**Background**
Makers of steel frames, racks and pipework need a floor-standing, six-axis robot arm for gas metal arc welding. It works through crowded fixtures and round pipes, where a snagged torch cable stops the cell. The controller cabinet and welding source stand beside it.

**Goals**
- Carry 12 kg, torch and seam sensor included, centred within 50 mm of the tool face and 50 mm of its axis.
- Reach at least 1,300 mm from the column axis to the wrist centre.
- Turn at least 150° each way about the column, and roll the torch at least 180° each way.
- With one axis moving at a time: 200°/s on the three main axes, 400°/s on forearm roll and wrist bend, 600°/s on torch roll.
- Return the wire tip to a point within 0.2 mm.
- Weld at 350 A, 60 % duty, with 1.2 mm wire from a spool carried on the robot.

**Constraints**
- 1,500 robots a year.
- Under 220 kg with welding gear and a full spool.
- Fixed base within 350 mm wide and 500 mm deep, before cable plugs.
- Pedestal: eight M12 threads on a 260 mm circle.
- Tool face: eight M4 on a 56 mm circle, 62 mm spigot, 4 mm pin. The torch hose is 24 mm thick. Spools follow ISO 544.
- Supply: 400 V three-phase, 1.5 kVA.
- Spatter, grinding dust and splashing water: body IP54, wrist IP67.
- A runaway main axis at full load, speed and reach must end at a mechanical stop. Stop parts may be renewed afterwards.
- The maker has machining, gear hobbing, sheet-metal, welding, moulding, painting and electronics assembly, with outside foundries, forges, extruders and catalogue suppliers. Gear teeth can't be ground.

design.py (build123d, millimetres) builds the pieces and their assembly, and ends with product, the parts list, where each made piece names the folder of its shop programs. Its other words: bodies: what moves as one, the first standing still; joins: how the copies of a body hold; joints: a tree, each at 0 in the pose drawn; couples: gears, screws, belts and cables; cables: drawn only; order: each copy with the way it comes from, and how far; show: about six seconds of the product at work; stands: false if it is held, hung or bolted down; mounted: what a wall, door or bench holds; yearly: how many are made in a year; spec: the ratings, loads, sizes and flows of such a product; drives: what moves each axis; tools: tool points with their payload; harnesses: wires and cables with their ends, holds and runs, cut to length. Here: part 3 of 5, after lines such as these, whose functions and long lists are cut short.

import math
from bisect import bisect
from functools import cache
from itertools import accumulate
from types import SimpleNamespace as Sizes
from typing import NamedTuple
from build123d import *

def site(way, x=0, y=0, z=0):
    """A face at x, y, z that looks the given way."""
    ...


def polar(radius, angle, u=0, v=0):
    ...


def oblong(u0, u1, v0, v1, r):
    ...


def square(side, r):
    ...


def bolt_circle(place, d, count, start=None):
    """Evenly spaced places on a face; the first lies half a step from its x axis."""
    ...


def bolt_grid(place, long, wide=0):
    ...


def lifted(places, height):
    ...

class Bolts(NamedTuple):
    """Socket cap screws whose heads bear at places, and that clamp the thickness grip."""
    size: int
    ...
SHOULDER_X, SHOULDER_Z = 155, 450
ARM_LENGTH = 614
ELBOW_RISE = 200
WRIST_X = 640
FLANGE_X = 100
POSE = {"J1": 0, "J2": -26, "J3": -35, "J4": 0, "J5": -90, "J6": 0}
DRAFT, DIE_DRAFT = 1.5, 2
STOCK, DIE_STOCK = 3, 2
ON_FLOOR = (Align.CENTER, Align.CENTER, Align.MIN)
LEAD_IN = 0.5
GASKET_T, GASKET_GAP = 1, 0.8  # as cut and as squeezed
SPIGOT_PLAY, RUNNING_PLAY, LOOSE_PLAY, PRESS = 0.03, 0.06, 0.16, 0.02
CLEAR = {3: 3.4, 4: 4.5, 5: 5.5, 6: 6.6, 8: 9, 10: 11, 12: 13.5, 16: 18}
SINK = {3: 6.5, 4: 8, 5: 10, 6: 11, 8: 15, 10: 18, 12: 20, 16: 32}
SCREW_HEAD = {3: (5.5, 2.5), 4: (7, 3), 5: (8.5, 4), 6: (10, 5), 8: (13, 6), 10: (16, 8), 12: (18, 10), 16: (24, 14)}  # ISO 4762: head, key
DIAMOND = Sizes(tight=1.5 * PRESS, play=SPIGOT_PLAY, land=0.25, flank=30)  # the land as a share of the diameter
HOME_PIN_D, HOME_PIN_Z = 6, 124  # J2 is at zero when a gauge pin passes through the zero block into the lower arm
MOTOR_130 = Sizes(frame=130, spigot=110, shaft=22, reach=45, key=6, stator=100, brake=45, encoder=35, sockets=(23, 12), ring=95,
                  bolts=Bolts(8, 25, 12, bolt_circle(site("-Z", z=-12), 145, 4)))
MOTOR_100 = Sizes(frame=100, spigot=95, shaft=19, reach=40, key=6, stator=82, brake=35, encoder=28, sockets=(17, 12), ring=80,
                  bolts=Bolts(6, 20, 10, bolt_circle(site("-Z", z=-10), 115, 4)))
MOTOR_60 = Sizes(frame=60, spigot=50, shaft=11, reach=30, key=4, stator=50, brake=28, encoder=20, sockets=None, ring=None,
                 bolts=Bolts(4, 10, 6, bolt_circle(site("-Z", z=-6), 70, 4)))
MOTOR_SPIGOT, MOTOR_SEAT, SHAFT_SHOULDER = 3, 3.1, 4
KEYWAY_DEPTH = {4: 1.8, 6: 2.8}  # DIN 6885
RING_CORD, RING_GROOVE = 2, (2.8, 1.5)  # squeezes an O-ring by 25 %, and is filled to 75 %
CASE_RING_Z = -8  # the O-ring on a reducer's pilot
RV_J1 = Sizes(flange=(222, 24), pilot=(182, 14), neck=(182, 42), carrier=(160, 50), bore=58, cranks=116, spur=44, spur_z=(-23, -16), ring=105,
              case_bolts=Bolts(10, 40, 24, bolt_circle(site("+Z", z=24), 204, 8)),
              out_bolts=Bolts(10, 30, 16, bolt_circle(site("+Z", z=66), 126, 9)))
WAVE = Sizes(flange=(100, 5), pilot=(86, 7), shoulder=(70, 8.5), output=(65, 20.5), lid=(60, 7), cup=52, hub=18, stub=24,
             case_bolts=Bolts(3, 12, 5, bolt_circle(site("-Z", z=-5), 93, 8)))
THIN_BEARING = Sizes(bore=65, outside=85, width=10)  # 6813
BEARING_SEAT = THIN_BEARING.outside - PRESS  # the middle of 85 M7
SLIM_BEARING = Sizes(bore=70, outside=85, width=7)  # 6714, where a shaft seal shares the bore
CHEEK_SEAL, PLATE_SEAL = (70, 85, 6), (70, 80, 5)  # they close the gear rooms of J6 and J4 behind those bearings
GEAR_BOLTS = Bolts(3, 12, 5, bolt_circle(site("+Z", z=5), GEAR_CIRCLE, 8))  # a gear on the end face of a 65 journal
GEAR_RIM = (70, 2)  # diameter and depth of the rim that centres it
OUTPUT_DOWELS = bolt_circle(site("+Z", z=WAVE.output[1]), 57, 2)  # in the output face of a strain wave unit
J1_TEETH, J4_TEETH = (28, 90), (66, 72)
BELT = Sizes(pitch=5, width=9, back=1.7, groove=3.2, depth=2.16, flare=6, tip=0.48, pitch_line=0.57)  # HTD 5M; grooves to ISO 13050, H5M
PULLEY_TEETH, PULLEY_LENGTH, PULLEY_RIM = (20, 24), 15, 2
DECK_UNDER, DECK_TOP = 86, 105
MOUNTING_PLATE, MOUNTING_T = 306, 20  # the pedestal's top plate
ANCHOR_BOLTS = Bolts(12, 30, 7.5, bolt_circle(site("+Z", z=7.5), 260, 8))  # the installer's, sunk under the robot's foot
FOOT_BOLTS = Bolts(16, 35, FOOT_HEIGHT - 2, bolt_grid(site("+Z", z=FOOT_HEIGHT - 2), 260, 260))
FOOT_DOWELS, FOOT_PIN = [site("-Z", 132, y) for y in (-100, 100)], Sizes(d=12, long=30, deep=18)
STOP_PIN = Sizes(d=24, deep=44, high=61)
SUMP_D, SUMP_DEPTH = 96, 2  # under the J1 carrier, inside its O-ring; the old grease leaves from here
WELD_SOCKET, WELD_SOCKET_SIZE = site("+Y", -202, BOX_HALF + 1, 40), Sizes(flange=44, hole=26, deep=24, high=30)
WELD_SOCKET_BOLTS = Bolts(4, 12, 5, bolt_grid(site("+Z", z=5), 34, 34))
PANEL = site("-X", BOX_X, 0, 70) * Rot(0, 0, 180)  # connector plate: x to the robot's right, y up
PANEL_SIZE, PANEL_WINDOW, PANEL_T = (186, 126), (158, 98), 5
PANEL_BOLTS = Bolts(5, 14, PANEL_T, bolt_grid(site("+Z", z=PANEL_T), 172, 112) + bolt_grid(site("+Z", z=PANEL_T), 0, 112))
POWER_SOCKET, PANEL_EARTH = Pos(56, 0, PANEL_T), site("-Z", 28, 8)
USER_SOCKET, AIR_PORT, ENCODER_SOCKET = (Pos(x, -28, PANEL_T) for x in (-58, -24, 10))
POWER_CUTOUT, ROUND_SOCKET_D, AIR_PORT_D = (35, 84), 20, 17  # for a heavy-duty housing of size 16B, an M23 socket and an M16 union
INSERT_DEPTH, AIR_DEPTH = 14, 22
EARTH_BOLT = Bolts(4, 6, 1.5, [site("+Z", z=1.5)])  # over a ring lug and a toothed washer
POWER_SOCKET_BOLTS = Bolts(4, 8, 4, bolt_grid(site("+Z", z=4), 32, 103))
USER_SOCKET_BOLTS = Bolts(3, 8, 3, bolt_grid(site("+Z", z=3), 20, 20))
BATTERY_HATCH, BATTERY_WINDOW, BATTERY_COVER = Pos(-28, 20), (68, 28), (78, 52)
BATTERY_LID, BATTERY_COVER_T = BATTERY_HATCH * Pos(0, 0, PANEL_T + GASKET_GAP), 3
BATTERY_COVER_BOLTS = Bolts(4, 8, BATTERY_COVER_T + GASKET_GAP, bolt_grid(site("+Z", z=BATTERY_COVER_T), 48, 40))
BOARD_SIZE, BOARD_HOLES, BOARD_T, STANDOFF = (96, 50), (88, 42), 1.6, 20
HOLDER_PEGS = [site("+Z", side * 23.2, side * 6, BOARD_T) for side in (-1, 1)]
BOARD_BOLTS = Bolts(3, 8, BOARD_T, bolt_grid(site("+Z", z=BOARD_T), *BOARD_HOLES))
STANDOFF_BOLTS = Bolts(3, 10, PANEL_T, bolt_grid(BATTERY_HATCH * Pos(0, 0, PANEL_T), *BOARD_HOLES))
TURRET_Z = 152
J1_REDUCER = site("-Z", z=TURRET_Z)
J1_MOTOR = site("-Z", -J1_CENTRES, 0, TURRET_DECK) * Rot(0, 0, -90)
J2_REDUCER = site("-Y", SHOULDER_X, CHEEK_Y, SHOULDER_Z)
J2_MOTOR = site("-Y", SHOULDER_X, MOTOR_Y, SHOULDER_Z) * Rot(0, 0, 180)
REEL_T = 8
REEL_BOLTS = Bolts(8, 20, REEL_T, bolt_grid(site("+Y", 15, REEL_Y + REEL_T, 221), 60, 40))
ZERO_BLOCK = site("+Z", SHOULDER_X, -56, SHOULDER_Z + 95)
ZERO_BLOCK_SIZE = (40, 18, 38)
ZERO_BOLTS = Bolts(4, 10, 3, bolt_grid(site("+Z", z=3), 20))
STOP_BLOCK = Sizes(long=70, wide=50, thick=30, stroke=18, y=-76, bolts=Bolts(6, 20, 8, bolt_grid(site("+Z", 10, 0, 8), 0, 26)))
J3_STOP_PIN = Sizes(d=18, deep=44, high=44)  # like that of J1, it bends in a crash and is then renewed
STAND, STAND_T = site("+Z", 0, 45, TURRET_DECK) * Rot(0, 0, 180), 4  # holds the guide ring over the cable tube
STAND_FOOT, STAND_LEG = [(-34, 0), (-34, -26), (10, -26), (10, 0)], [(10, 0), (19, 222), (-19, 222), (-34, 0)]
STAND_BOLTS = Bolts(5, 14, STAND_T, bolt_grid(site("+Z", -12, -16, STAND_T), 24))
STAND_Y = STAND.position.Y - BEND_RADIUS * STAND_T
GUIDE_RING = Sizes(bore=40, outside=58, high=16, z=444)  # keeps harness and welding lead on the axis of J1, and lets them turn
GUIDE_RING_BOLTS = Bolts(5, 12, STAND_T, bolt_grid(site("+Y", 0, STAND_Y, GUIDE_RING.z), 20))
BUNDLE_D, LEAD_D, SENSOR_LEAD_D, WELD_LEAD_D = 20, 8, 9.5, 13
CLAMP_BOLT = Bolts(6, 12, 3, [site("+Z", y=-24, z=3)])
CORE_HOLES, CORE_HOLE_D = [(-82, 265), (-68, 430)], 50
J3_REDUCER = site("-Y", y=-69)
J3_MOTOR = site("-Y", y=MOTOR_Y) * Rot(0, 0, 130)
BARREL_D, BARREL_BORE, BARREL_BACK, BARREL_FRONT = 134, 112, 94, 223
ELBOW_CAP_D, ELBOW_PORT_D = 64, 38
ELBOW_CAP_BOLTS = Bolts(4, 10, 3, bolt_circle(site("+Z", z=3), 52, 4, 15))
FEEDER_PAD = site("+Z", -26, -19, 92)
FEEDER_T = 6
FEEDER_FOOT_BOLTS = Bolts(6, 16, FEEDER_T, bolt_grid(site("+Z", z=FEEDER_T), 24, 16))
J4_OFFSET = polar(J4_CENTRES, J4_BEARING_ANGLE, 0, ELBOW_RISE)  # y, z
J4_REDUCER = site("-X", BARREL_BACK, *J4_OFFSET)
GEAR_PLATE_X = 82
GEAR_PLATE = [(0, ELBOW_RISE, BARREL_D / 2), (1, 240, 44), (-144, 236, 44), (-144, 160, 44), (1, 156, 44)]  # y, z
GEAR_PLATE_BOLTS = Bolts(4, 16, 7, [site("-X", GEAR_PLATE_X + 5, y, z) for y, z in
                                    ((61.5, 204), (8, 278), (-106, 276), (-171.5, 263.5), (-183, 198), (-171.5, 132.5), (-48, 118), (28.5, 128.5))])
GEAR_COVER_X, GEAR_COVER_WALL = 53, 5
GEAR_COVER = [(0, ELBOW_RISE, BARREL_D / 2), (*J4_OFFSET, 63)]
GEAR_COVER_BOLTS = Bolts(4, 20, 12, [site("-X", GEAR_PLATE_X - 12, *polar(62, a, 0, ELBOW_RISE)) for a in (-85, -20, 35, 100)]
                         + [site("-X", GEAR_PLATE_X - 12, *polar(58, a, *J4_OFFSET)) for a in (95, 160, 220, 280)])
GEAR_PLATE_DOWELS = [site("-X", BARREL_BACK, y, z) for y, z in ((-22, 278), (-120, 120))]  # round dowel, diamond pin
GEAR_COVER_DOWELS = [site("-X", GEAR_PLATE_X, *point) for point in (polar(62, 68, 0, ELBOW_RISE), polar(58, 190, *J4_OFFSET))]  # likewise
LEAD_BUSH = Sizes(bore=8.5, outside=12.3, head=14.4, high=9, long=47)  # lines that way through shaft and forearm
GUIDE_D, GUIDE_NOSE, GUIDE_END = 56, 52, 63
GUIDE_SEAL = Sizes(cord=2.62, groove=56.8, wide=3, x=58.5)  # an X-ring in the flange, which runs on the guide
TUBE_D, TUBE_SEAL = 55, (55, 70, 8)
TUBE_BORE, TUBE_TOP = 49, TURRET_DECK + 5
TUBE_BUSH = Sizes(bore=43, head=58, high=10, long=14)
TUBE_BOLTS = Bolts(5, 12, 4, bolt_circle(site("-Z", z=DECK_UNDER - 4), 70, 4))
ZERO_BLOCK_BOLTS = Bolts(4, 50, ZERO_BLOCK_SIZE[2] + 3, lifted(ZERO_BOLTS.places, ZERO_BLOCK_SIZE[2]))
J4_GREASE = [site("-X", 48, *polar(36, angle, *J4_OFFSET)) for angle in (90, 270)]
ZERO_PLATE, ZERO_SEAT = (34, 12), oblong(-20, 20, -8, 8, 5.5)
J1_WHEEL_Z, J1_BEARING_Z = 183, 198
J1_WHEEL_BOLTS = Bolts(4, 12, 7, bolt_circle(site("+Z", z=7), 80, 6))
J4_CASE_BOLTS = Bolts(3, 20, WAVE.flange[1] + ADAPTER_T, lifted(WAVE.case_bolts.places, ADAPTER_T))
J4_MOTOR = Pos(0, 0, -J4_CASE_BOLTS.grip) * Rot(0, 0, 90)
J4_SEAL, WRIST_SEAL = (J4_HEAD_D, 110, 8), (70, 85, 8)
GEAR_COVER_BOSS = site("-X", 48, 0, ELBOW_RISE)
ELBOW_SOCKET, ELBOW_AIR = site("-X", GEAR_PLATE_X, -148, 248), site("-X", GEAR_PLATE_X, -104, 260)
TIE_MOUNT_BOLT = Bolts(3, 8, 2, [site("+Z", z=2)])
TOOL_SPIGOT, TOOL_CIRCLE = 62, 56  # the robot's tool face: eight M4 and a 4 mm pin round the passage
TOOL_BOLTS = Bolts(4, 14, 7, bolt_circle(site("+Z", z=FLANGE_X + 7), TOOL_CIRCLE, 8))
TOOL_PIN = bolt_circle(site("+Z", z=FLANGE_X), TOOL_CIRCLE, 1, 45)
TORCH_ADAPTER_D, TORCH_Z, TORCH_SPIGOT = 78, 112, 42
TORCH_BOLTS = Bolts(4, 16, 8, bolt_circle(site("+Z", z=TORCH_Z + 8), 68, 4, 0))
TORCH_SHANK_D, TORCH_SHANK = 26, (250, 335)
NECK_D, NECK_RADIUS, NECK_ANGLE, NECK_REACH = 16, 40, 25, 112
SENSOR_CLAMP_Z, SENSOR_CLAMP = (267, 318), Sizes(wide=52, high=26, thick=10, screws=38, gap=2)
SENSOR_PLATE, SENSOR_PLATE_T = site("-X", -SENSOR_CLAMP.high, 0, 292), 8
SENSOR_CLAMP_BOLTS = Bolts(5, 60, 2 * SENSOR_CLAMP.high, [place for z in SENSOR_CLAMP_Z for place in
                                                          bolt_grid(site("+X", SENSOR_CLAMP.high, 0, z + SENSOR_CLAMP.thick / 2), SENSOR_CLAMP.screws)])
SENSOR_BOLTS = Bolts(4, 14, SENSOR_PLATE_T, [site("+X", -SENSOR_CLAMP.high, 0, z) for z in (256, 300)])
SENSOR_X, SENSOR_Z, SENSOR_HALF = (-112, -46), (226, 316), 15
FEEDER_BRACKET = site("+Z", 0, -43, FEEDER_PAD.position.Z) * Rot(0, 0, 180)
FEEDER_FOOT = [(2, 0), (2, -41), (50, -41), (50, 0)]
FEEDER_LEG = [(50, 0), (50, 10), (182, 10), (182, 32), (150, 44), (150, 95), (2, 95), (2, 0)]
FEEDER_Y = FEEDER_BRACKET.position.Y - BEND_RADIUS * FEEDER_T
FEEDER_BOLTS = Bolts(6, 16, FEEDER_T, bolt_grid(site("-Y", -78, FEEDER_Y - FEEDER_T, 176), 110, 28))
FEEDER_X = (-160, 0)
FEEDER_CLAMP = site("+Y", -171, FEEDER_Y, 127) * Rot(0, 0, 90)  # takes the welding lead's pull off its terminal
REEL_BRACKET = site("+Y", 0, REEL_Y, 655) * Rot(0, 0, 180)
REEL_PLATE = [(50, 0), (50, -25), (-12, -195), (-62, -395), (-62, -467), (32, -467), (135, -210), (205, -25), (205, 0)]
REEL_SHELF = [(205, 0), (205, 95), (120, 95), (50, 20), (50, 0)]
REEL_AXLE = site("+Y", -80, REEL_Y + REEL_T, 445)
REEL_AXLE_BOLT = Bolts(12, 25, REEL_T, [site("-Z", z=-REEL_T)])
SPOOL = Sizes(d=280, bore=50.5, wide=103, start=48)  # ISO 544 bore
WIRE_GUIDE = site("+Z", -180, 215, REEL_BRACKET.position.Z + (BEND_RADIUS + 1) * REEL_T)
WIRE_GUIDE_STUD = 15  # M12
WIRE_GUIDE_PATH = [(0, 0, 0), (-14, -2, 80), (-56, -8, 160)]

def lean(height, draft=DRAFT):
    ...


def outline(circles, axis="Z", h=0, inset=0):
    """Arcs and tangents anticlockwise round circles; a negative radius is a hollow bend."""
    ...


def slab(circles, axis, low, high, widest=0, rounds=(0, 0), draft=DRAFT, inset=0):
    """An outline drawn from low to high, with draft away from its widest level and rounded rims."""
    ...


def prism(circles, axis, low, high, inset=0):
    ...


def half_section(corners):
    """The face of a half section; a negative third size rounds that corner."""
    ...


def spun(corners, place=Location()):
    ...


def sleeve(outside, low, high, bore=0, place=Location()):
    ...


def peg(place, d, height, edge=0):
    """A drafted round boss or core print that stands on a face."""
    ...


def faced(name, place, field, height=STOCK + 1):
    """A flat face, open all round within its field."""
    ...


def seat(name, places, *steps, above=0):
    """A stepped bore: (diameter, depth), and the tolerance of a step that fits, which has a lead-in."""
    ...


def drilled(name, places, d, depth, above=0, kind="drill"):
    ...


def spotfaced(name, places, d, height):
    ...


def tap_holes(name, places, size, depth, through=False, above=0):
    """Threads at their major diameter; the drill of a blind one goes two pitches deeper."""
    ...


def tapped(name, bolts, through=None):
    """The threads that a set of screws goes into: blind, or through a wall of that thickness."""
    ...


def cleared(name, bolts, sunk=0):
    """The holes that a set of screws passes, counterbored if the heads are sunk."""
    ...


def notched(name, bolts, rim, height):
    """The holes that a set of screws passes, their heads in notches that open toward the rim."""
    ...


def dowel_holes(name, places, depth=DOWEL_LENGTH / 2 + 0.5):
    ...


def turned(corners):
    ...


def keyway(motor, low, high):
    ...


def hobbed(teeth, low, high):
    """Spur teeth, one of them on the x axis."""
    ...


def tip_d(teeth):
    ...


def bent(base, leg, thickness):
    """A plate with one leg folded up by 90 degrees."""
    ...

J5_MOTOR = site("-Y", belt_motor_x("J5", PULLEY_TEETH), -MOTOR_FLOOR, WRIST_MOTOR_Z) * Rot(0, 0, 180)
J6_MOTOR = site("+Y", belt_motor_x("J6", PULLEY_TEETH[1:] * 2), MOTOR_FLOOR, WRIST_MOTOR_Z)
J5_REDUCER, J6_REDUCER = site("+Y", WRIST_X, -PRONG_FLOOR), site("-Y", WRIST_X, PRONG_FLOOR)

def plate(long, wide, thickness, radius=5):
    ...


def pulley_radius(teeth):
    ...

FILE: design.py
def make_gear_plate():
    thickness = BARREL_BACK - GEAR_PLATE_X
    with BuildPart() as wall:
        add(prism(GEAR_PLATE, "X", GEAR_PLATE_X, BARREL_BACK))
        seat("J4 rear bearing", site("-X", GEAR_PLATE_X, 0, ELBOW_RISE), (BEARING_SEAT, SLIM_BEARING.width, "JS7"))
        seat("J4 shaft seal", site("+X", BARREL_BACK, 0, ELBOW_RISE), (PLATE_SEAL[1], PLATE_SEAL[2] + 1, "H7"))
        seat("J4 reducer", site("-X", GEAR_PLATE_X, *J4_OFFSET), (WAVE.pilot[0], thickness, "H7"))
        cleared("plate screws", GEAR_PLATE_BOLTS, sunk=5)
        tapped("gear cover screws", GEAR_COVER_BOLTS)
        drilled("user socket", ELBOW_SOCKET, ROUND_SOCKET_D, thickness)
        tapped("user socket screws", USER_SOCKET_BOLTS.on(ELBOW_SOCKET))
        drilled("air port", ELBOW_AIR, AIR_PORT_D, thickness)
        tapped("reducer screws", J4_CASE_BOLTS.on(J4_REDUCER))
        dowel_holes("dowels", lifted(GEAR_PLATE_DOWELS, thickness) + GEAR_COVER_DOWELS, thickness)
    return wall.part

def gear_cover_hollow():
    rim = GEAR_PLATE_X + DIE_STOCK
    return slab(GEAR_COVER, "X", GEAR_COVER_X + GEAR_COVER_WALL, rim, rim, (3, 0), DIE_DRAFT, 12.5)


@cache
def gear_cover_blank():
    rim = GEAR_PLATE_X + DIE_STOCK
    with BuildPart() as blank:
        add(slab(GEAR_COVER, "X", GEAR_COVER_X, rim, rim, (10, 0), DIE_DRAFT))
        add(spun([(0, -8), (106, -8), (96, DIE_STOCK), (0, DIE_STOCK)], GEAR_COVER_BOSS))
        add([spun([(0, -8), (24, -8), (18, DIE_STOCK), (0, DIE_STOCK)], place) for place in J4_GREASE])
        add(gear_cover_hollow(), mode=Mode.SUBTRACT)
    return blank.part


def make_gear_cover():
    with BuildPart() as cover:
        add(gear_cover_blank())
        faced("joint face", site("+X", GEAR_PLATE_X, -50, ELBOW_RISE), square(260, 10), 7)
        seat("wheel room", site("+X", GEAR_PLATE_X, 0, ELBOW_RISE), (tip_d(J4_TEETH[1]) + 2, 22), (76, 37))
        seat("pinion room", site("+X", GEAR_PLATE_X, *J4_OFFSET), (tip_d(J4_TEETH[0]) + 2, 22))
        dowel_holes("dowels", [place * Rot(180, 0, 0) for place in GEAR_COVER_DOWELS])
        faced("bosses", GEAR_COVER_BOSS, square(260, 10))
        seat("seal", GEAR_COVER_BOSS, (WRIST_SEAL[1], WRIST_SEAL[2], "H7"))
        tap_holes("grease ports", J4_GREASE, 8, 10, through=True)
        notched("screws", GEAR_COVER_BOLTS, outline(GEAR_COVER, "X", GEAR_PLATE_X - GEAR_COVER_BOLTS.grip), 20)
    return cover.part


def make_elbow_cap():
    with BuildPart() as cap:
        Cylinder(ELBOW_CAP_D / 2, ELBOW_CAP_BOLTS.grip, align=ON_FLOOR)
        cleared("screws", ELBOW_CAP_BOLTS)
    return cap.part


# ================================================================ J1 drive
def make_cable_tube():
    bore, under, top = TUBE_BORE, DECK_UNDER - TUBE_BOLTS.grip, TUBE_TOP
    with BuildPart() as tube:
        turned([(bore, under, 2), (84, under, LEAD_IN), (84, DECK_UNDER), (TUBE_D - SPIGOT_PLAY, DECK_UNDER), (TUBE_D - SPIGOT_PLAY, top, 1), (bore, top, 1)])
        cleared("screws", TUBE_BOLTS)
    return tube.part


def make_tube_bush():
    size, tight = TUBE_BUSH, TUBE_BORE + 0.1
    with BuildPart() as bush:  # one in each end of the cable tube keeps the harness off the steel
        turned([(size.bore, -size.long, 1), (tight, -size.long, 1), (tight, 0), (size.head, 0), (size.head, size.high, 1),
                (size.bore + 10, size.high), (size.bore + 3, size.high - 3.5), (size.bore, 1)])
    return bush.part


def bending_pin(size):
    tight = size.d + 1.5 * PRESS
    with BuildPart() as pin:  # tough as sold, so that it bends and doesn't break
        turned([(0, -size.deep), (tight, -size.deep, 1), (tight, size.high, 1), (0, size.high)])
    return pin.part


def make_stop_pin():
    return bending_pin(STOP_PIN)


def make_j3_stop_pin():
    return bending_pin(J3_STOP_PIN)


def make_j1_wheel():
    tip, top = tip_d(J1_TEETH[1]), J1_BEARING_Z - J1_WHEEL_Z
    with BuildPart() as wheel:
        turned([(THIN_BEARING.bore, 0, LEAD_IN), (tip, 0), (tip, 12), (GEAR_RIM[0], 12), (GEAR_RIM[0], top), (THIN_BEARING.bore, top, LEAD_IN)])
        hobbed(J1_TEETH[1], 0, 12)
        cleared("screws", J1_WHEEL_BOLTS, sunk=5)
    return wheel.part


def make_j1_pinion():
    tip, end = tip_d(J1_TEETH[0]), MOTOR_100.reach + 0.5
    with BuildPart() as pinion:
        turned([(MOTOR_100.shaft, SHAFT_SHOULDER, LEAD_IN), (32, SHAFT_SHOULDER, LEAD_IN), (32, 25), (tip, 25), (tip, end), (MOTOR_100.shaft, end, LEAD_IN)])
        hobbed(J1_TEETH[0], 25, end)
        keyway(MOTOR_100, SHAFT_SHOULDER, end)
    return pinion.part


# ================================================================ plates and brackets
def make_mounting_plate():
    with BuildPart() as sole:
        plate(MOUNTING_PLATE, MOUNTING_PLATE, MOUNTING_T, 12)
        cleared("anchor bolts", ANCHOR_BOLTS, sunk=MOUNTING_T - ANCHOR_BOLTS.grip)
        tapped("foot bolts", FOOT_BOLTS.on(Pos(0, 0, MOUNTING_T)), through=MOUNTING_T)
        drilled("dowel holes", [site("+Z", p.position.X, p.position.Y, MOUNTING_T) for p in FOOT_DOWELS], FOOT_PIN.d, MOUNTING_T, kind="ream")
    return sole.part


def make_connector_plate():
    with BuildPart() as panel:
        plate(*PANEL_SIZE, PANEL_T)
        with BuildSketch():
            for place, size in ((POWER_SOCKET, POWER_CUTOUT), (BATTERY_HATCH, BATTERY_WINDOW)):
                with Locations((place.position.X, place.position.Y)):
                    RectangleRounded(*size, 3)
        extrude(amount=PANEL_T, mode=Mode.SUBTRACT)
        drilled("user and encoder sockets", [USER_SOCKET, ENCODER_SOCKET], ROUND_SOCKET_D, PANEL_T)
        drilled("air port", AIR_PORT, AIR_PORT_D, PANEL_T)
        cleared("plate screws", PANEL_BOLTS)
        cleared("standoff screws", STANDOFF_BOLTS)
        for bolts in (POWER_SOCKET_BOLTS.on(POWER_SOCKET), USER_SOCKET_BOLTS.on(USER_SOCKET, ENCODER_SOCKET), BATTERY_COVER_BOLTS.on(BATTERY_LID),
                      EARTH_BOLT.on(PANEL_EARTH)):
            tapped("socket, cover and earth screws", bolts, through=PANEL_T)
    return panel.part


def make_battery_cover():
    with BuildPart() as cover:
        plate(*BATTERY_COVER, BATTERY_COVER_T)
        cleared("screws", BATTERY_COVER_BOLTS)
    return cover.part


def make_battery_gasket():
    with BuildPart() as gasket:
        with BuildSketch():
            RectangleRounded(*BATTERY_COVER, 5)
            RectangleRounded(*BATTERY_WINDOW, 3, mode=Mode.SUBTRACT)
            with Locations([(place.position.X, place.position.Y) for place in BATTERY_COVER_BOLTS.places]):
                Circle(CLEAR[4] / 2, mode=Mode.SUBTRACT)
        extrude(amount=GASKET_T)
    return gasket.part


def make_encoder_board():
    with BuildPart() as board:
        Box(*BOARD_SIZE, BOARD_T, align=ON_FLOOR)
        drilled("screws", BOARD_BOLTS.places, 3.2, BOARD_T)
        drilled("cell holder", HOLDER_PEGS, 2.6, BOARD_T)
    return board.part


def make_zero_plate():
    with BuildPart() as mark:
        plate(*ZERO_PLATE, ZERO_BOLTS.grip, 2)
        cleared("screws", ZERO_BOLTS)
    return mark.part


def make_zero_block():
    with BuildPart() as block:
        Box(*ZERO_BLOCK_SIZE, align=ON_FLOOR)
        drilled("screws", lifted(ZERO_BLOCK_BOLTS.places, -ZERO_BOLTS.grip), CLEAR[4], ZERO_BLOCK_SIZE[2])
        pin = site("+Y", 0, ZERO_BLOCK_SIZE[1] / 2, SHOULDER_Z + HOME_PIN_Z - ZERO_BLOCK.position.Z)
        drilled("home pin", pin, HOME_PIN_D, ZERO_BLOCK_SIZE[1], kind="ream")
    return block.part


def make_harness_bracket():
    with BuildPart() as bracket:
        bent(STAND_FOOT, STAND_LEG, STAND_T)
        cleared("foot screws", STAND_BOLTS)
        cleared("guide ring screws", GUIDE_RING_BOLTS.on(STAND.inverse()))
    return bracket.part


def make_feeder_bracket():
    own = FEEDER_BRACKET.inverse()
    with BuildPart() as bracket:
        bent(FEEDER_FOOT, FEEDER_LEG, FEEDER_T)
        cleared("foot screws", FEEDER_FOOT_BOLTS.on(own * FEEDER_PAD))
        cleared("feeder screws", FEEDER_BOLTS.on(own))
        tapped("lead clamp screw", CLAMP_BOLT.on(own * FEEDER_CLAMP), through=FEEDER_T)
    return bracket.part


def make_reel_bracket():
    own = REEL_BRACKET.inverse()
    with BuildPart() as bracket:
        bent(REEL_PLATE, REEL_SHELF, REEL_T)
        cleared("foot bolts", REEL_BOLTS.on(own))
        cleared("axle bolt", REEL_AXLE_BOLT.on(own * REEL_AXLE))
        drilled("wire guide", own * WIRE_GUIDE, CLEAR[12], REEL_T)
    return bracket.part


def make_torch_adapter():
    back = FLANGE_X - 4
    with BuildPart() as adapter:
        turned([(TORCH_SPIGOT, FLANGE_X, 1), (TOOL_SPIGOT, FLANGE_X), (TOOL_SPIGOT, back, LEAD_IN), (TORCH_ADAPTER_D, back, 1),
                (TORCH_ADAPTER_D, TORCH_Z, 1), (TORCH_SPIGOT, TORCH_Z, LEAD_IN)])
        cleared("tool screws", TOOL_BOLTS, sunk=5)
        drilled("tool pin", lifted(TOOL_PIN, TORCH_Z - FLANGE_X), 4.1, TORCH_Z - FLANGE_X, kind="ream")
        tapped("torch screws", TORCH_BOLTS)
    return adapter.part


def make_sensor_clamp():
    """Half of a clamp; two halves, a gap apart, are drawn onto the torch's shank."""
    size = SENSOR_CLAMP
    with BuildPart() as clamp:
        with BuildSketch() as profile:
            with Locations((size.gap / 2, 0)):
                Rectangle(size.high - size.gap / 2, size.wide, align=(Align.MIN, Align.CENTER))
            fillet(profile.vertices().group_by(Axis.X)[-1], 2)
            Circle(TORCH_SHANK_D / 2, mode=Mode.SUBTRACT)
        extrude(amount=size.thick)
        drilled("screws", bolt_grid(site("+X", size.high, 0, size.thick / 2), size.screws), CLEAR[5], size.high)
    return clamp.part


def make_sensor_plate():
    own = SENSOR_PLATE.inverse()
    with BuildPart() as carrier:
        plate(SENSOR_CLAMP.wide, 108, SENSOR_PLATE_T)
        tapped("clamp screws", SENSOR_CLAMP_BOLTS.on(own), through=SENSOR_PLATE_T)
        cleared("sensor screws", SENSOR_BOLTS.on(own))
    return carrier.part


# ================================================================ bought: servo motors
def motor_shell(motor, low, high, inset=0):
    """A length of the square frame, its corners hollowed for the flange screws."""
    add(prism(square(motor.frame, motor.frame * 0.3), "Z", low, high, inset))
    add([sleeve(SINK[motor.bolts.size] + 3, -motor.bolts.grip - high, -motor.bolts.grip - low, place=place) for place in motor.bolts.places], mode=Mode.SUBTRACT)


def ring_groove(bore, face):
    wide, deep = RING_GROOVE
    add(sleeve(bore + RING_CORD + wide, face - deep, face, bore + RING_CORD - wide), mode=Mode.SUBTRACT)


def shaft_key(motor, low, high):
    with Locations((0, 0, low)):
        Box(motor.shaft / 2 + KEYWAY_DEPTH[motor.key] - 0.3, motor.key - SPIGOT_PLAY, high - low, align=(Align.MIN, Align.CENTER, Align.MIN))


def screw_heads(places, size):
    """The heads of screws that belong to a bought unit."""
    head, key = SCREW_HEAD[size]
    socket = Solid.extrude(Face(Wire.make_polygon([(*polar(key / math.sqrt(3), 60 * k), size / 2) for k in range(6)])), (0, 0, size))
    add([spun([(0, -1), (head, -1), (head, size, 0.1 * size), (0, size)]).cut(socket).moved(place) for place in places])


def round_socket(d, height, mouth):
    return spun([(0, -height), (d, -height), (d, 0), (d - 3, 0), (d - 3, -2), (0, -2)], mouth)


def motor_sockets(motor):
    """The mouths of the power and brake socket, and of the encoder socket."""
    tail = -motor.stator - motor.brake
    if motor.sockets:
        return site("+X", motor.frame / 2 + 12, 0, tail + motor.brake / 2), site("+X", motor.frame * 0.36 + 12, 0, tail - motor.encoder / 2)
    return [site("+X", 10, y, tail - motor.encoder / 2) for y in (22, -22)]


def make_stator(motor):
    flange, back, half = -motor.bolts.grip, -motor.stator, motor.frame / 2
    with BuildPart() as stator:
        motor_shell(motor, back, flange)
        with Locations((0, 0, (back + flange) / 2)), PolarLocations(half, 4), GridLocations(0, motor.frame * 0.08, 1, 5):
            Box(motor.frame * 0.05, motor.frame * 0.04, (flange - back) * 0.75, mode=Mode.SUBTRACT)  # cooling ribs
        add(prism(square(motor.frame, motor.frame * 0.1), "Z", flange, 0))
        if motor is MOTOR_130:
            add(slab(oblong(-30, 30, back + 6, flange - 6, 5), "Y", -half - 9, 5 - half, rounds=(3, 0)))  # cover of the winding's ends
            with Locations([(side * x, -half - 9, (back + flange) / 2 + 5) for side in (-1, 1) for x in (16, 20, 24)]):
                Box(2, 4, (flange - back) * 0.6, mode=Mode.SUBTRACT)
            screw_heads(bolt_grid(site("-Y", 0, -half - 9, back + 15), 42), 4)
        revolve(half_section([(0, 0), (motor.spigot - SPIGOT_PLAY, 0), (motor.spigot - SPIGOT_PLAY, MOTOR_SPIGOT, LEAD_IN), (0, MOTOR_SPIGOT)]), Axis.Z)
        add([sleeve(motor.shaft + 4, back, MOTOR_SPIGOT), sleeve(half + 1, back + 6, flange - 2)], mode=Mode.SUBTRACT)
        cleared("flange screws", motor.bolts)
        if motor.ring:
            ring_groove(motor.ring, MOTOR_SPIGOT)
    return stator.part


def make_brake(motor):
    front, back = -motor.stator, -motor.stator - motor.brake
    with BuildPart() as brake:
        motor_shell(motor, back, front, 1)
        add([sleeve(motor.shaft + 4, back, front), sleeve(motor.frame * 0.6 + 2, front - 8, front - 3)], mode=Mode.SUBTRACT)
        if motor.sockets:
            with Locations((0, 0, (front + back) / 2)), PolarLocations(motor.frame / 2, 3, 90, 270), GridLocations(0, motor.frame * 0.08, 1, 5):
                Box(motor.frame * 0.08, motor.frame * 0.04, motor.brake * 0.7, mode=Mode.SUBTRACT)  # cooling ribs
            screw_heads(bolt_circle(site("-Z", z=back), motor.frame * 0.94, 4, 25), motor.bolts.size - 2)  # tie screws
            mouth, d = motor_sockets(motor)[0], motor.sockets[0]
            add([prism(square(d + 8, 3), "Z", -16, -9).moved(mouth), round_socket(d, 9, mouth)])
    return brake.part


def make_encoder(motor):
    front = -motor.stator - motor.brake
    back, d = front - motor.encoder, motor.frame * (0.76 if motor.sockets else 0.6)
    with BuildPart() as encoder:
        if motor.sockets:
            facets = [(*polar(d * 0.42 - 3, angle + side * 14), 3) for angle in range(45, 360, 90) for side in (-1, 1)]
            add([peg(site("-Z", z=front), d + 4, 4, 1.5), slab(facets, "Z", back + 1, front - 1, front, (2, 0), 3)])
            add(prism(oblong(-d / 8, d / 8, -d / 4, d / 4, 2), "Z", back, back + 2))  # pad of the rating plate
            screw_heads(bolt_circle(site("-Z", z=front - 4), d - 5.5, 4), 3)
            mouth, size = motor_sockets(motor)[1], motor.sockets[1]
            add([prism(square(size + 7, 3), "Z", -28, -9).moved(mouth), round_socket(size, 9, mouth)])
        else:
            revolve(half_section([(0, back), (d * 0.9, back, -motor.encoder / 5), (d, front), (0, front)]), Axis.Z)
            for mouth in motor_sockets(motor):
                add(prism(oblong(-7, 7, -9, 9, 1), "Z", -18, 0).moved(mouth))
                add(prism(oblong(-4, 4, -6, 6, 0.5), "Z", -7, 0).moved(mouth), mode=Mode.SUBTRACT)
        add(sleeve(motor.frame * 0.42, back + 4, front), mode=Mode.SUBTRACT)
    return encoder.part


def make_rotor(motor):
    """Shaft with its key, magnets, brake disc and encoder disc."""
    journal, tail = motor.shaft + 4 - RUNNING_PLAY, -motor.stator - motor.brake - 8
    end = motor.shaft - SPIGOT_PLAY
    with BuildPart() as rotor:
        revolve(half_section([(0, tail), (journal, tail), (journal, SHAFT_SHOULDER), (end, SHAFT_SHOULDER), (end, motor.reach, LEAD_IN), (0, motor.reach)]), Axis.Z)
        add([sleeve(motor.frame / 2, -motor.stator + 6.1, -motor.bolts.grip - 2.1), sleeve(motor.frame * 0.6, -motor.stator - 7.7, -motor.stator - 3.3),
             sleeve(motor.frame * 0.36, tail, tail + 2)])
        shaft_key(motor, motor.reach / 2, motor.reach - 2)
        if motor.sockets:
            tap_holes("end screw", site("+Z", z=motor.reach), 5, 16)
    return rotor.part


# ================================================================ bought: reducers
def make_rv_case(rv):
    (outside, thick), (pilot, deep), (neck, high) = rv.flange, rv.pilot, rv.neck
    bore = rv.carrier[0] + SPIGOT_PLAY
    with BuildPart() as case:
        revolve(half_section([(bore, -deep), (pilot - SPIGOT_PLAY, -deep, 1), (pilot - SPIGOT_PLAY, 0), (outside, 0, LEAD_IN), (outside, thick, LEAD_IN),
                              (neck, thick), (neck, high, 1), (bore, high), (bore, thick), (bore + 8, thick), (bore + 8, 0), (bore, 0)]), Axis.Z)
        wide, sunk = RING_GROOVE
        add(sleeve(pilot, CASE_RING_Z - wide / 2, CASE_RING_Z + wide / 2, pilot - 2 * sunk), mode=Mode.SUBTRACT)
        cleared("case bolts", rv.case_bolts)
    return case.part


def make_rv_carrier(rv):
    """Output carrier with the lobed discs, and the spur gears on its three crankshafts."""
    d, face, deep, thick = rv.carrier[0] - SPIGOT_PLAY, rv.carrier[1], rv.pilot[1], rv.flange[1]
    with BuildPart() as carrier:
        revolve(half_section([(rv.bore, -deep), (d, -deep), (d, 0.05), (d + 7, 0.05), (d + 7, thick - 0.05), (d, thick - 0.05), (d, face, LEAD_IN), (rv.bore, face)]), Axis.Z)
        with PolarLocations(rv.cranks / 2, 3):
            add([sleeve(rv.spur, *rv.spur_z), sleeve(rv.spur / 3, rv.spur_z[0] - 1, -deep)])
        if rv is RV_J1:
            add(sleeve(THIN_BEARING.bore + RUNNING_PLAY, -deep, 8 - deep), mode=Mode.SUBTRACT)  # bearing of the centre gear
            drilled("grease ways", bolt_circle(site("+Z", z=face), SUMP_D - 12, 3), 10, face + deep)
        ring_groove(rv.ring, face)
        tapped("output bolts", rv.out_bolts)
    return carrier.part


def make_centre_gear():
    rv, journal = RV_J1, THIN_BEARING.bore + PRESS
    foot, gear, top = TURRET_Z + rv.pilot[1] - 7.9, rv.cranks - rv.spur - 1, J1_BEARING_Z + THIN_BEARING.width
    with BuildPart() as centre:
        add([sleeve(journal, foot, top, rv.bore), sleeve(gear, TURRET_Z - rv.spur_z[1] - 1, J1_WHEEL_Z, rv.bore), sleeve(92, J1_WHEEL_Z - 6, J1_WHEEL_Z, rv.bore)])
        tapped("wheel screws", J1_WHEEL_BOLTS.on(Pos(0, 0, J1_WHEEL_Z)), through=6)
    return centre.part


def make_input_gear(rv, motor, end_bolt):
    tip, hub, gear = motor.reach + end_bolt.grip, motor.shaft + 12, rv.cranks - rv.spur - 1
    with BuildPart() as pinion:
        revolve(half_section([(motor.shaft, 10), (hub, 10), (hub, motor.reach + 3, 1), (gear, motor.reach + 3), (gear, tip), (CLEAR[5], tip),
                              (CLEAR[5], motor.reach), (motor.shaft, motor.reach)]), Axis.Z)
        keyway(motor, 10, motor.reach)
    return pinion.part


def make_wave_case():
    (outside, thick), (pilot, high), (lid, back), bore = WAVE.flange, WAVE.pilot, WAVE.lid, WAVE.shoulder[0] + RUNNING_PLAY
    with BuildPart() as case:
        revolve(half_section([(WAVE.hub, -back), (lid - SPIGOT_PLAY, -back, LEAD_IN), (lid - SPIGOT_PLAY, -thick), (outside, -thick), (outside, 0),
                              (pilot - SPIGOT_PLAY, 0), (pilot - SPIGOT_PLAY, high, LEAD_IN), (bore, high), (bore, 5), (bore + 6, 5), (bore + 6, 0),
                              (WAVE.cup + 2, 0), (WAVE.cup + 2, -3), (WAVE.hub, -3)]), Axis.Z)
        cleared("case screws", WAVE.case_bolts)
    return case.part


def make_flexspline():
    """Flexspline with the inner ring of the output bearing."""
    (shoulder, step), (journal, face) = WAVE.shoulder, WAVE.output
    with BuildPart() as output:
        revolve(half_section([(WAVE.cup, -2.5), (WAVE.cup + 1.5, -2.5), (WAVE.cup + 1.5, 0.05), (shoulder + 5, 0.05), (shoulder + 5, 4.95), (shoulder, 4.95),
                              (shoulder, step), (journal, step), (journal, face, LEAD_IN), (0, face), (0, face - 2), (48, face - 2), (48, 9), (WAVE.cup, 8)]), Axis.Z)
        tapped("output screws", GEAR_BOLTS.on(Pos(0, 0, face)))
        dowel_holes("dowels", OUTPUT_DOWELS)
    return output.part


def make_wave_generator(hollow):
    """Wave generator with a keyed bore for a motor's shaft, or with a keyed stub for a pulley."""
    back = -WAVE.stub + PULLEY_LENGTH + 1
    with BuildPart() as generator:
        add([sleeve(WAVE.cup - 0.5, -2.9, 6), sleeve(WAVE.hub - RUNNING_PLAY, back, WAVE.output[1] - 2.1)])
        if hollow:
            add(sleeve(MOTOR_60.shaft, back, 17.5), mode=Mode.SUBTRACT)
            keyway(MOTOR_60, back, 17.5)
        else:
            add(sleeve(MOTOR_60.shaft - SPIGOT_PLAY, 1 - WAVE.stub, back))
            shaft_key(MOTOR_60, 3 - WAVE.stub, back)
    return generator.part


# ================================================================ bought: bearings, seals, belts
def make_bearing_ring(bearing, outer):
    """One ring of a bearing; the rolling elements are drawn as a ridge on the inner one."""
    middle, wide = (bearing.bore + bearing.outside) / 2, bearing.width
    seat, land, race, play = (bearing.outside, middle + 2, middle + 5, 0) if outer else (bearing.bore, middle - 2, middle + 5 - RUNNING_PLAY, SPIGOT_PLAY)
    with BuildPart() as ring:
        revolve(half_section([(seat, 0, 0.3), (land, 0), (land, 2 + play), (race, 2 + play), (race, wide - 2 - play), (land, wide - 2 - play), (land, wide), (seat, wide, 0.3)]), Axis.Z)
    return ring.part


def make_lip_seal(shaft, outside, wide):
    with BuildPart() as seal:
        revolve(half_section([(shaft - 0.4, 2), (shaft + 2, 0.5), (shaft + 5, 0.5), (shaft + 5, wide - 2), (outside - 4, wide - 2), (outside - 4, 0),
                              (outside + 0.2, 0, LEAD_IN), (outside + 0.2, wide), (shaft + 2, wide)]), Axis.Z)
    return seal.part


def case_ring(rv):
    return round(rv.pilot[0] - 2 * RING_GROOVE[1])


def make_o_ring(bore):
    with BuildPart() as ring:
        Torus((bore + RING_CORD) / 2, RING_CORD / 2)
    return ring.part


def make_x_ring():
    middle, half = (GUIDE_NOSE + GUIDE_SEAL.groove) / 4, GUIDE_SEAL.cord / 2
    with BuildPart() as ring:
        with BuildSketch(Plane.XZ):
            with Locations((middle, 0)):
                RectangleRounded(2 * half, 2 * half, 0.45)
                with PolarLocations(half + 0.2, 4):
                    Circle(0.55, mode=Mode.SUBTRACT)
        revolve(axis=Axis.Z)
    return ring.part


def make_belt(motor, teeth):
    """A toothed belt round its two pulleys, drawn without its teeth"""
    wheels = [(motor.position.X, motor.position.Z, pulley_radius(teeth)), (WRIST_X, 0, pulley_radius(PULLEY_TEETH[1]))]
    with BuildPart() as belt:
        add(prism(wheels, "Y", -BELT.width / 2, BELT.width / 2, -BELT.back))
        add(prism(wheels, "Y", -BELT.width / 2, BELT.width / 2), mode=Mode.SUBTRACT)
    return belt.part


# ================================================================ bought: screws and fittings
def hex_socket(top, key, depth):
    extrude(Face(Wire.make_polygon([(*polar(key / math.sqrt(3), 60 * k), top) for k in range(6)])), depth, dir=(0, 0, -1), mode=Mode.SUBTRACT)


def hexagon(key, low, high):
    extrude(Face(Wire.make_polygon([(*polar(key / math.sqrt(3), 60 * k), low) for k in range(6)])), high - low, dir=(0, 0, 1))


@cache
def make_screw(size, length):
    head, key = SCREW_HEAD[size]
    with BuildPart() as screw:
        revolve(half_section([(0, -length), (size, -length, min(0.12 * size, 0.6)), (size, 0), (head, 0), (head, size, 0.1 * size), (0, size)]), Axis.Z)
        hex_socket(size, key, 0.55 * size)
    return screw.part


def make_set_screw():
    with BuildPart() as screw:
        revolve(half_section([(0, -6), (4, -6, 0.48), (4, 0), (0, 0)]), Axis.Z)
        hex_socket(0, 2, 2.5)
    return screw.part


def make_grease_plug():
    with BuildPart() as plug:
        revolve(half_section([(0, -8), (8, -8, 0.6), (8, 0), (14, 0), (14, 4, LEAD_IN), (0, 4)]), Axis.Z)
        hex_socket(4, 5, 4)
    return plug.part


def make_washer(bore, outside, thick):
    with BuildPart() as washer:
        add(sleeve(outside, 0, thick, bore))
    return washer.part


def make_toothed_washer(bore, outside, thick):
    with BuildPart() as washer:
        add(sleeve(outside, 0, thick, bore))
        with PolarLocations(outside / 2, 8):
            Box(outside / 4, outside / 8, thick, align=ON_FLOOR, mode=Mode.SUBTRACT)
    return washer.part


def make_dowel(d, length):
    with BuildPart() as pin:
        revolve(half_section([(0, 0), (d, 0, d / 10), (d, length, d / 10), (0, length)]), Axis.Z)
    return pin.part


def make_diamond_pin(d, length, deep):
    """The round shank lies so deep below z = 0; the head keeps a land on each side of x."""
    shank, head, land, high = d + DIAMOND.tight, d - DIAMOND.play, d * DIAMOND.land, length - deep
    tip = (math.sqrt(head ** 2 - land ** 2) + land / lean(1, DIAMOND.flank)) / 2
    with BuildPart() as pin:
        revolve(half_section([(0, -deep), (shank, -deep, d / 10), (shank, 0), (head, 0), (head, high, d / 8), (0, high)]), Axis.Z)
        with BuildSketch():
            Circle(2 * d)
            Polygon((lean(tip, DIAMOND.flank), 0), (0, tip), (-lean(tip, DIAMOND.flank), 0), (0, -tip), mode=Mode.SUBTRACT)
        extrude(amount=high, mode=Mode.SUBTRACT)
    return pin.part


def make_nut(size, key, height):
    with BuildPart() as nut:
        hexagon(key, 0, height)
        add(sleeve(size, 0, height), mode=Mode.SUBTRACT)
    return nut.part


def make_stop_block():
    size = STOP_BLOCK
    with BuildPart() as block:
        extrude(Face(outline(oblong(0, size.long, -size.wide / 2, size.wide / 2, 4))), size.thick)
        cleared("screws", size.bolts, sunk=size.thick)
    return block.part


def make_guide_ring():
    size, foot = GUIDE_RING, STAND_Y - STAND_T
    low, high = size.z - size.high / 2, size.z + size.high / 2
    with BuildPart() as ring:
        revolve(half_section([(size.bore, low, -6), (size.outside, low), (size.outside, high), (size.bore, high, -6)]), Axis.Z)
        add(prism(oblong(-16, 16, foot - 14, foot, 2), "Z", low + 2, high - 2).cut(sleeve(size.outside - 4, low, high)))
        tapped("screws", GUIDE_RING_BOLTS)
    return ring.part


def make_core_plug():
    d = CORE_HOLE_D + 0.08
    with BuildPart() as cup:
        revolve(half_section([(0, -12), (d, -12, -3), (d, 0), (d - 3, 0), (d - 3, -10.5, -1.5), (0, -10.5)]), Axis.Z)
    return cup.part


def make_cable_clamp(bore):
    middle = site("+X", z=bore / 2 + 3)
    with BuildPart() as clamp:
        add([sleeve(bore + 5.8, -8, 8, place=middle), prism(oblong(-8, 8, -31, 0, 5), "Z", 0, CLAMP_BOLT.grip)])
        add(sleeve(bore, -8, 8, place=middle), mode=Mode.SUBTRACT)
        cleared("screw", CLAMP_BOLT)
    return clamp.part


def make_tie_mount():
    with BuildPart() as mount:
        Box(10, 15, 6, align=ON_FLOOR)
        cleared("screw", TIE_MOUNT_BOLT, sunk=4)
    return mount.part


def make_grommet(hole, bore, wall):
    free = hole + 0.12 * (hole - bore)
    with BuildPart() as grommet:
        revolve(half_section([(bore, -wall, -1), (free, -wall, 1.5), (free, 0), (hole + 5, 0), (hole + 5, 2.5, -1), (bore, 2.5, -2)]), Axis.Z)
    return grommet.part


def make_lead_bush():
    """Is slit, and goes round the leads before it is pushed in; they flex over the bell mouth of its head"""
    size = LEAD_BUSH
    with BuildPart() as bush:
        revolve(half_section([(size.bore, 6 - size.high, -10), (size.head - 2, -size.high, -0.6), (size.head, -size.high), (size.head, 0), (size.outside, 0),
                              (size.outside, size.long, 1), (size.bore, size.long)]), Axis.Z)
    return bush.part


def make_dust_boot():
    """Is stretched over the upper tube bush, and lies loosely round harness and welding lead"""
    rim, neck = TUBE_BUSH.head - 3, BUNDLE_D + WELD_LEAD_D + 5
    with BuildPart() as boot:
        revolve(half_section([(rim, 1), (rim + 8, 1), (rim + 8, 12), (neck + 3, 40), (neck, 40), (neck, 38), (rim, 13)]), Axis.Z)
    return boot.part


def make_standoff():
    with BuildPart() as standoff:
        hexagon(5.5, 0, STANDOFF)
        add(sleeve(3, 0, STANDOFF), mode=Mode.SUBTRACT)
    return standoff.part


def make_power_socket():
    wide, long = POWER_CUTOUT
    with BuildPart() as housing:
        plate(43, 113, POWER_SOCKET_BOLTS.grip, 4)
        plate(43, 93, 28, 4)
        add([sleeve(6, -25, 25, place=site("+X", 0, y, 16)) for y in (-22, 22)])  # lever pins
        add(prism(oblong(1 - wide / 2, wide / 2 - 1, 1 - long / 2, long / 2 - 1, 3), "Z", 0, 28), mode=Mode.SUBTRACT)
        cleared("screws", POWER_SOCKET_BOLTS)
    return housing.part


def make_power_insert():
    wide, long = POWER_CUTOUT
    with BuildPart() as insert:
        add(prism(oblong(1 - wide / 2, wide / 2 - 1, 1 - long / 2, long / 2 - 1, 3), "Z", -INSERT_DEPTH, 20))
    return insert.part


def insert_collar():
    """Locks a contact insert in its shell"""
    return sleeve(ROUND_SOCKET_D + 1, 1, 2.5)


def make_user_socket():
    with BuildPart() as socket:
        plate(26, 26, USER_SOCKET_BOLTS.grip, 3)
        add(sleeve(22, 0, 20))
        add([sleeve(ROUND_SOCKET_D - 1, 0, 20), insert_collar()], mode=Mode.SUBTRACT)
        cleared("screws", USER_SOCKET_BOLTS)
    return socket.part


def make_user_insert():
    with BuildPart() as insert:
        add([sleeve(ROUND_SOCKET_D - 1, -INSERT_DEPTH, 18), insert_collar()])
    return insert.part


def make_weld_socket():
    """A brass contact, to EN 60974-12, deep in an insulating body; the lead is clamped in its rear sleeve"""
    size = WELD_SOCKET_SIZE
    with BuildPart() as socket:
        plate(size.flange, size.flange, WELD_SOCKET_BOLTS.grip)
        revolve(half_section([(0, -size.deep), (size.hole - 1, -size.deep, 1), (size.hole - 1, 0), (34, 0), (32, size.high, -2), (0, size.high)]), Axis.Z)
        add(sleeve(13, 4, size.high), mode=Mode.SUBTRACT)
        cleared("screws", WELD_SOCKET_BOLTS)
    return socket.part


def make_air_union():
    with BuildPart() as union:
        add(sleeve(16, -AIR_DEPTH, 16))
        hexagon(19, 0, 6)
        add(sleeve(7, -AIR_DEPTH, 16), mode=Mode.SUBTRACT)
    return union.part


def make_air_nut():
    with BuildPart() as nut:
        hexagon(19, -5, 0)
        add(sleeve(16, -5, 0), mode=Mode.SUBTRACT)
    return nut.part

# ================================================================ bought: welding gear
NECK_END = Pos(-NECK_RADIUS, 0, TORCH_SHANK[1]) * Rot(0, -NECK_ANGLE, 0) * Pos(NECK_RADIUS, 0, 0)
SENSOR_SOCKET = site("-Z", -88, 0, SENSOR_Z[0] - 10)
GUARD_RADIUS, GUARD_ANGLE, PLUG_LENGTH = 35, 90, 40
SENSOR_PLUG_END = SENSOR_SOCKET * Pos(0, GUARD_RADIUS, PLUG_LENGTH) * Rot(-GUARD_ANGLE, 0, 0) * Pos(0, -GUARD_RADIUS, 0)


def make_torch_mount():
    with BuildPart() as mount:
        revolve(half_section([(32, TORCH_Z - 3), (TORCH_SPIGOT - RUNNING_PLAY, TORCH_Z - 3, LEAD_IN), (TORCH_SPIGOT - RUNNING_PLAY, TORCH_Z), (76, TORCH_Z, 1),
                              (74, 166), (71, 167), (71, 174), (68, 178, -2), (62, 182), (58, 206, -4), (48, 210), (44, 228, -3), (36, 232),
                              (33, TORCH_SHANK[0]), (6, TORCH_SHANK[0]), (6, 150), (32, 150)]), Axis.Z)
        spotfaced("flutes", TORCH_BOLTS.places, 11, 70)
        cleared("screws", TORCH_BOLTS)
    return mount.part


def make_torch_neck():
    low, high = TORCH_SHANK
    with BuildPart() as neck:
        revolve(half_section([(6, low), (TORCH_SHANK_D, low), (TORCH_SHANK_D, high, 4), (6, high)]), Axis.Z)
        tube = Face(Wire.make_circle(NECK_D / 2), [Wire.make_circle(3)]).moved(Pos(0, 0, high))
        add([Solid.revolve(tube, NECK_ANGLE, Axis((-NECK_RADIUS, 0, high), (0, -1, 0))), sleeve(NECK_D, 0, 70, 6, NECK_END)])
    return neck.part


def make_gas_nozzle():
    with BuildPart() as nozzle:
        revolve(half_section([(NECK_D, 50), (19, 50, 1), (19, 92), (14, NECK_REACH - 2), (12, NECK_REACH - 2), (NECK_D, 92)]), Axis.Z)
    return nozzle.part


def make_contact_tip():
    with BuildPart() as tip:
        revolve(half_section([(4, 62), (6, 62), (6, 70), (8, 70), (8, NECK_REACH - 6), (4, NECK_REACH), (1.3, NECK_REACH), (1.3, 80), (4, 80)]), Axis.Z)
        add(sleeve(2, -5, 5, place=site("+X", z=75)), mode=Mode.SUBTRACT)  # gas holes
    return tip.part


def make_seam_sensor():
    foot = SENSOR_PLATE.position.X - SENSOR_PLATE_T
    with BuildPart() as sensor:
        add(slab(oblong(*SENSOR_X, *SENSOR_Z, 5), "Y", -SENSOR_HALF, SENSOR_HALF, -SENSOR_HALF, (2, 2), 0))
        add(prism(oblong(SENSOR_X[1] - 4, foot, 244, 310, 1), "Y", -12, 12))
        add(round_socket(12, 12, SENSOR_SOCKET))
        add(prism(oblong(SENSOR_X[0] + 10, SENSOR_X[1] - 10, -8, 8, 3), "Z", SENSOR_Z[1] - 2, SENSOR_Z[1]), mode=Mode.SUBTRACT)  # window
        tapped("screws", SENSOR_BOLTS)
    return sensor.part


def make_sensor_plug():
    with BuildPart() as plug:
        revolve(half_section([(12, -6), (15, -6, 1), (15, 8), (14, 8), (14, PLUG_LENGTH, 1), (0, PLUG_LENGTH), (0, 0), (12, 0)]), Axis.Z)
        add(Solid.revolve(Face(Wire.make_circle(5.5)).moved(Pos(0, 0, PLUG_LENGTH)), GUARD_ANGLE, Axis((0, GUARD_RADIUS, PLUG_LENGTH), (-1, 0, 0))))
    return plug.part


FEED_MOTOR = site("+Z", -110, 74, 150) * Rot(0, 12, 0)
FEEDER_SOCKET, GAS_INLET = site("+Z", -25, -34, 252), site("-Y", -60, FEEDER_Y - 14, 226) * Rot(0, 50, 0)
WELD_POST, WELD_LUG_T, WELD_WASHER = (22, 10), 3, (8.4, 18, 2)
WELD_TERMINAL = site("-X", FEEDER_X[0] - WELD_POST[1], -40, 195)
WELD_BOLT = Bolts(8, 20, WELD_LUG_T + WELD_WASHER[2], [WELD_TERMINAL * Pos(0, 0, WELD_LUG_T + WELD_WASHER[2])])


def feed_shaft():
    """The gearhead's shaft with the pinion that drives the rolls, and the three studs that hold the gearhead"""
    axis = site("-Y", z=30)
    return [spun([(0, 30), (14, 30), (14, 52), (30, 52), (30, 62), (0, 62)], axis), *(sleeve(6, 30, 50, place=place) for place in bolt_circle(axis, 44, 3))]


def make_wire_feeder():
    back, front = FEEDER_X
    with BuildPart() as feeder:
        add(slab(oblong(back, front, 150, 240, 12), "Y", FEEDER_Y, 36, FEEDER_Y, (0, 5), 0))
        add(spun([(0, back - 40), (12, back - 40), (18, back), (44, back), (44, front + 22, 3), (0, front + 22)], site("+X", z=ELBOW_RISE)))
        add([peg(site("+Z", x, -8, 239), 22, 26, 4) for x in (-120, -65)])  # pressure knobs
        add([round_socket(23, 13, FEEDER_SOCKET), sleeve(16, -32, 0, 7, GAS_INLET), sleeve(WELD_POST[0], -WELD_POST[1], 0, place=WELD_TERMINAL)])
        add([FEED_MOTOR * part for part in feed_shaft()], mode=Mode.SUBTRACT)
        tapped("screws", FEEDER_BOLTS)
        tapped("terminal", WELD_BOLT)
    return feeder.part


def make_terminal_boot():
    (post, high), hood = WELD_POST, [(0, 0, 14), (0, 36, 11)]
    with BuildPart() as boot:
        add(slab(hood, "Z", -high, 17, -high, (0, 3), 0))
        add([prism(hood, "Z", 3 - high, 15, 2), sleeve(post - 1.5, -high, 0), sleeve(WELD_LEAD_D + 4, 30, 50, place=site("+Y", z=1))], mode=Mode.SUBTRACT)
    return boot.part


def make_feed_motor():
    with BuildPart() as motor:
        add([prism(square(76, 10), "Z", 0, 60), *feed_shaft()])
        revolve(half_section([(0, 60), (74, 60), (74, 66), (70, 66), (70, 160), (68, 160), (68, 161), (71, 161), (71, 176, -3), (0, 176)]), Axis.Z)
        screw_heads(bolt_circle(site("+Z", z=176), 52, 2), 3)
    return motor.part


def make_reel_axle():
    near, far = SPOOL.start - 8, SPOOL.start + SPOOL.wide + 18
    with BuildPart() as axle:
        revolve(half_section([(0, 0), (40, 0), (40, near), (16 - RUNNING_PLAY, near), (16 - RUNNING_PLAY, far), (30, far), (30, far + 10, 1),
                              (14, far + 10), (14, 245, 1), (0, 245)]), Axis.Z)
        tapped("bolt", REEL_AXLE_BOLT)
    return axle.part


def make_reel_hub():
    with BuildPart() as hub:
        add([sleeve(90, SPOOL.start - 8, SPOOL.start, 16), sleeve(50, SPOOL.start, SPOOL.start + SPOOL.wide + 18, 16)])
    return hub.part


def make_reel_nut():
    with BuildPart() as nut:
        add(sleeve(78, 0, 14, 50))
        with PolarLocations(42, 8):
            Cylinder(7, 14, align=ON_FLOOR, mode=Mode.SUBTRACT)
    return nut.part


def make_spool():
    wide = SPOOL.wide
    with BuildPart() as spool:
        revolve(half_section([(SPOOL.bore, 0), (SPOOL.d, 0, -2), (SPOOL.d, 6, -2), (100, 6), (100, wide - 6), (SPOOL.d, wide - 6, -2), (SPOOL.d, wide, -2),
                              (SPOOL.bore, wide)]), Axis.Z)
        add([sleeve(SPOOL.d - 12, z, z + 3, 110) for z in (0, wide - 3)], mode=Mode.SUBTRACT)
    return spool.part


def make_wire_coil():
    with BuildPart() as coil:
        add(sleeve(136, 6, SPOOL.wide - 6, 100))
    return coil.part


def make_wire_guide():
    path = Edge.make_spline(WIRE_GUIDE_PATH, [Vector(0, 0, 1), Vector(-0.7, -0.1, 1)])
    with BuildPart() as guide:
        add(Solid.make_loft([Wire.make_circle(r, Plane(path @ t, z_dir=path % t, x_dir=Vector(0, 1, 0).cross(path % t)))
                             for t, r in ((0, 13), (0.25, 15), (0.5, 15), (0.75, 12), (1, 7))]))
        add(sleeve(12, -WIRE_GUIDE_STUD, 0))
    return guide.part


BASE = Pos(0, 0, MOUNTING_T) * Rot(0, 0, -90)
TURRET = BASE * Rot(0, 0, POSE["J1"])
ARM = TURRET * Pos(SHOULDER_X, 0, SHOULDER_Z) * Rot(0, POSE["J2"], 0)
ELBOW = ARM * Pos(0, 0, ARM_LENGTH) * Rot(0, -POSE["J3"], 0)
FOREARM = ELBOW * Pos(0, 0, ELBOW_RISE) * Rot(POSE["J4"], 0, 0)
WRIST = FOREARM * Pos(WRIST_X, 0, 0) * Rot(0, -POSE["J5"], 0)
ROLL_AXIS, NOSE_AXIS = FOREARM * site("+X"), WRIST * site("+X")
TOOL = NOSE_AXIS * Rot(0, 0, POSE["J6"])
BACK = BASE * PANEL
REEL = TURRET * REEL_AXLE

MOTORS = {"J1": TURRET * J1_MOTOR, "J2": TURRET * J2_MOTOR, "J3": ELBOW * J3_MOTOR,
          "J4": ELBOW * J4_REDUCER * J4_MOTOR, "J5": FOREARM * J5_MOTOR, "J6": FOREARM * J6_MOTOR}
FRAMES = {"J1": MOTOR_100, "J2": MOTOR_130, "J3": MOTOR_100, "J4": MOTOR_60, "J5": MOTOR_60, "J6": MOTOR_60}
REDUCERS = {"J1": TURRET * J1_REDUCER, "J2": TURRET * J2_REDUCER, "J3": ELBOW * J3_REDUCER,
            "J4": ELBOW * J4_REDUCER, "J5": FOREARM * J5_REDUCER, "J6": FOREARM * J6_REDUCER}
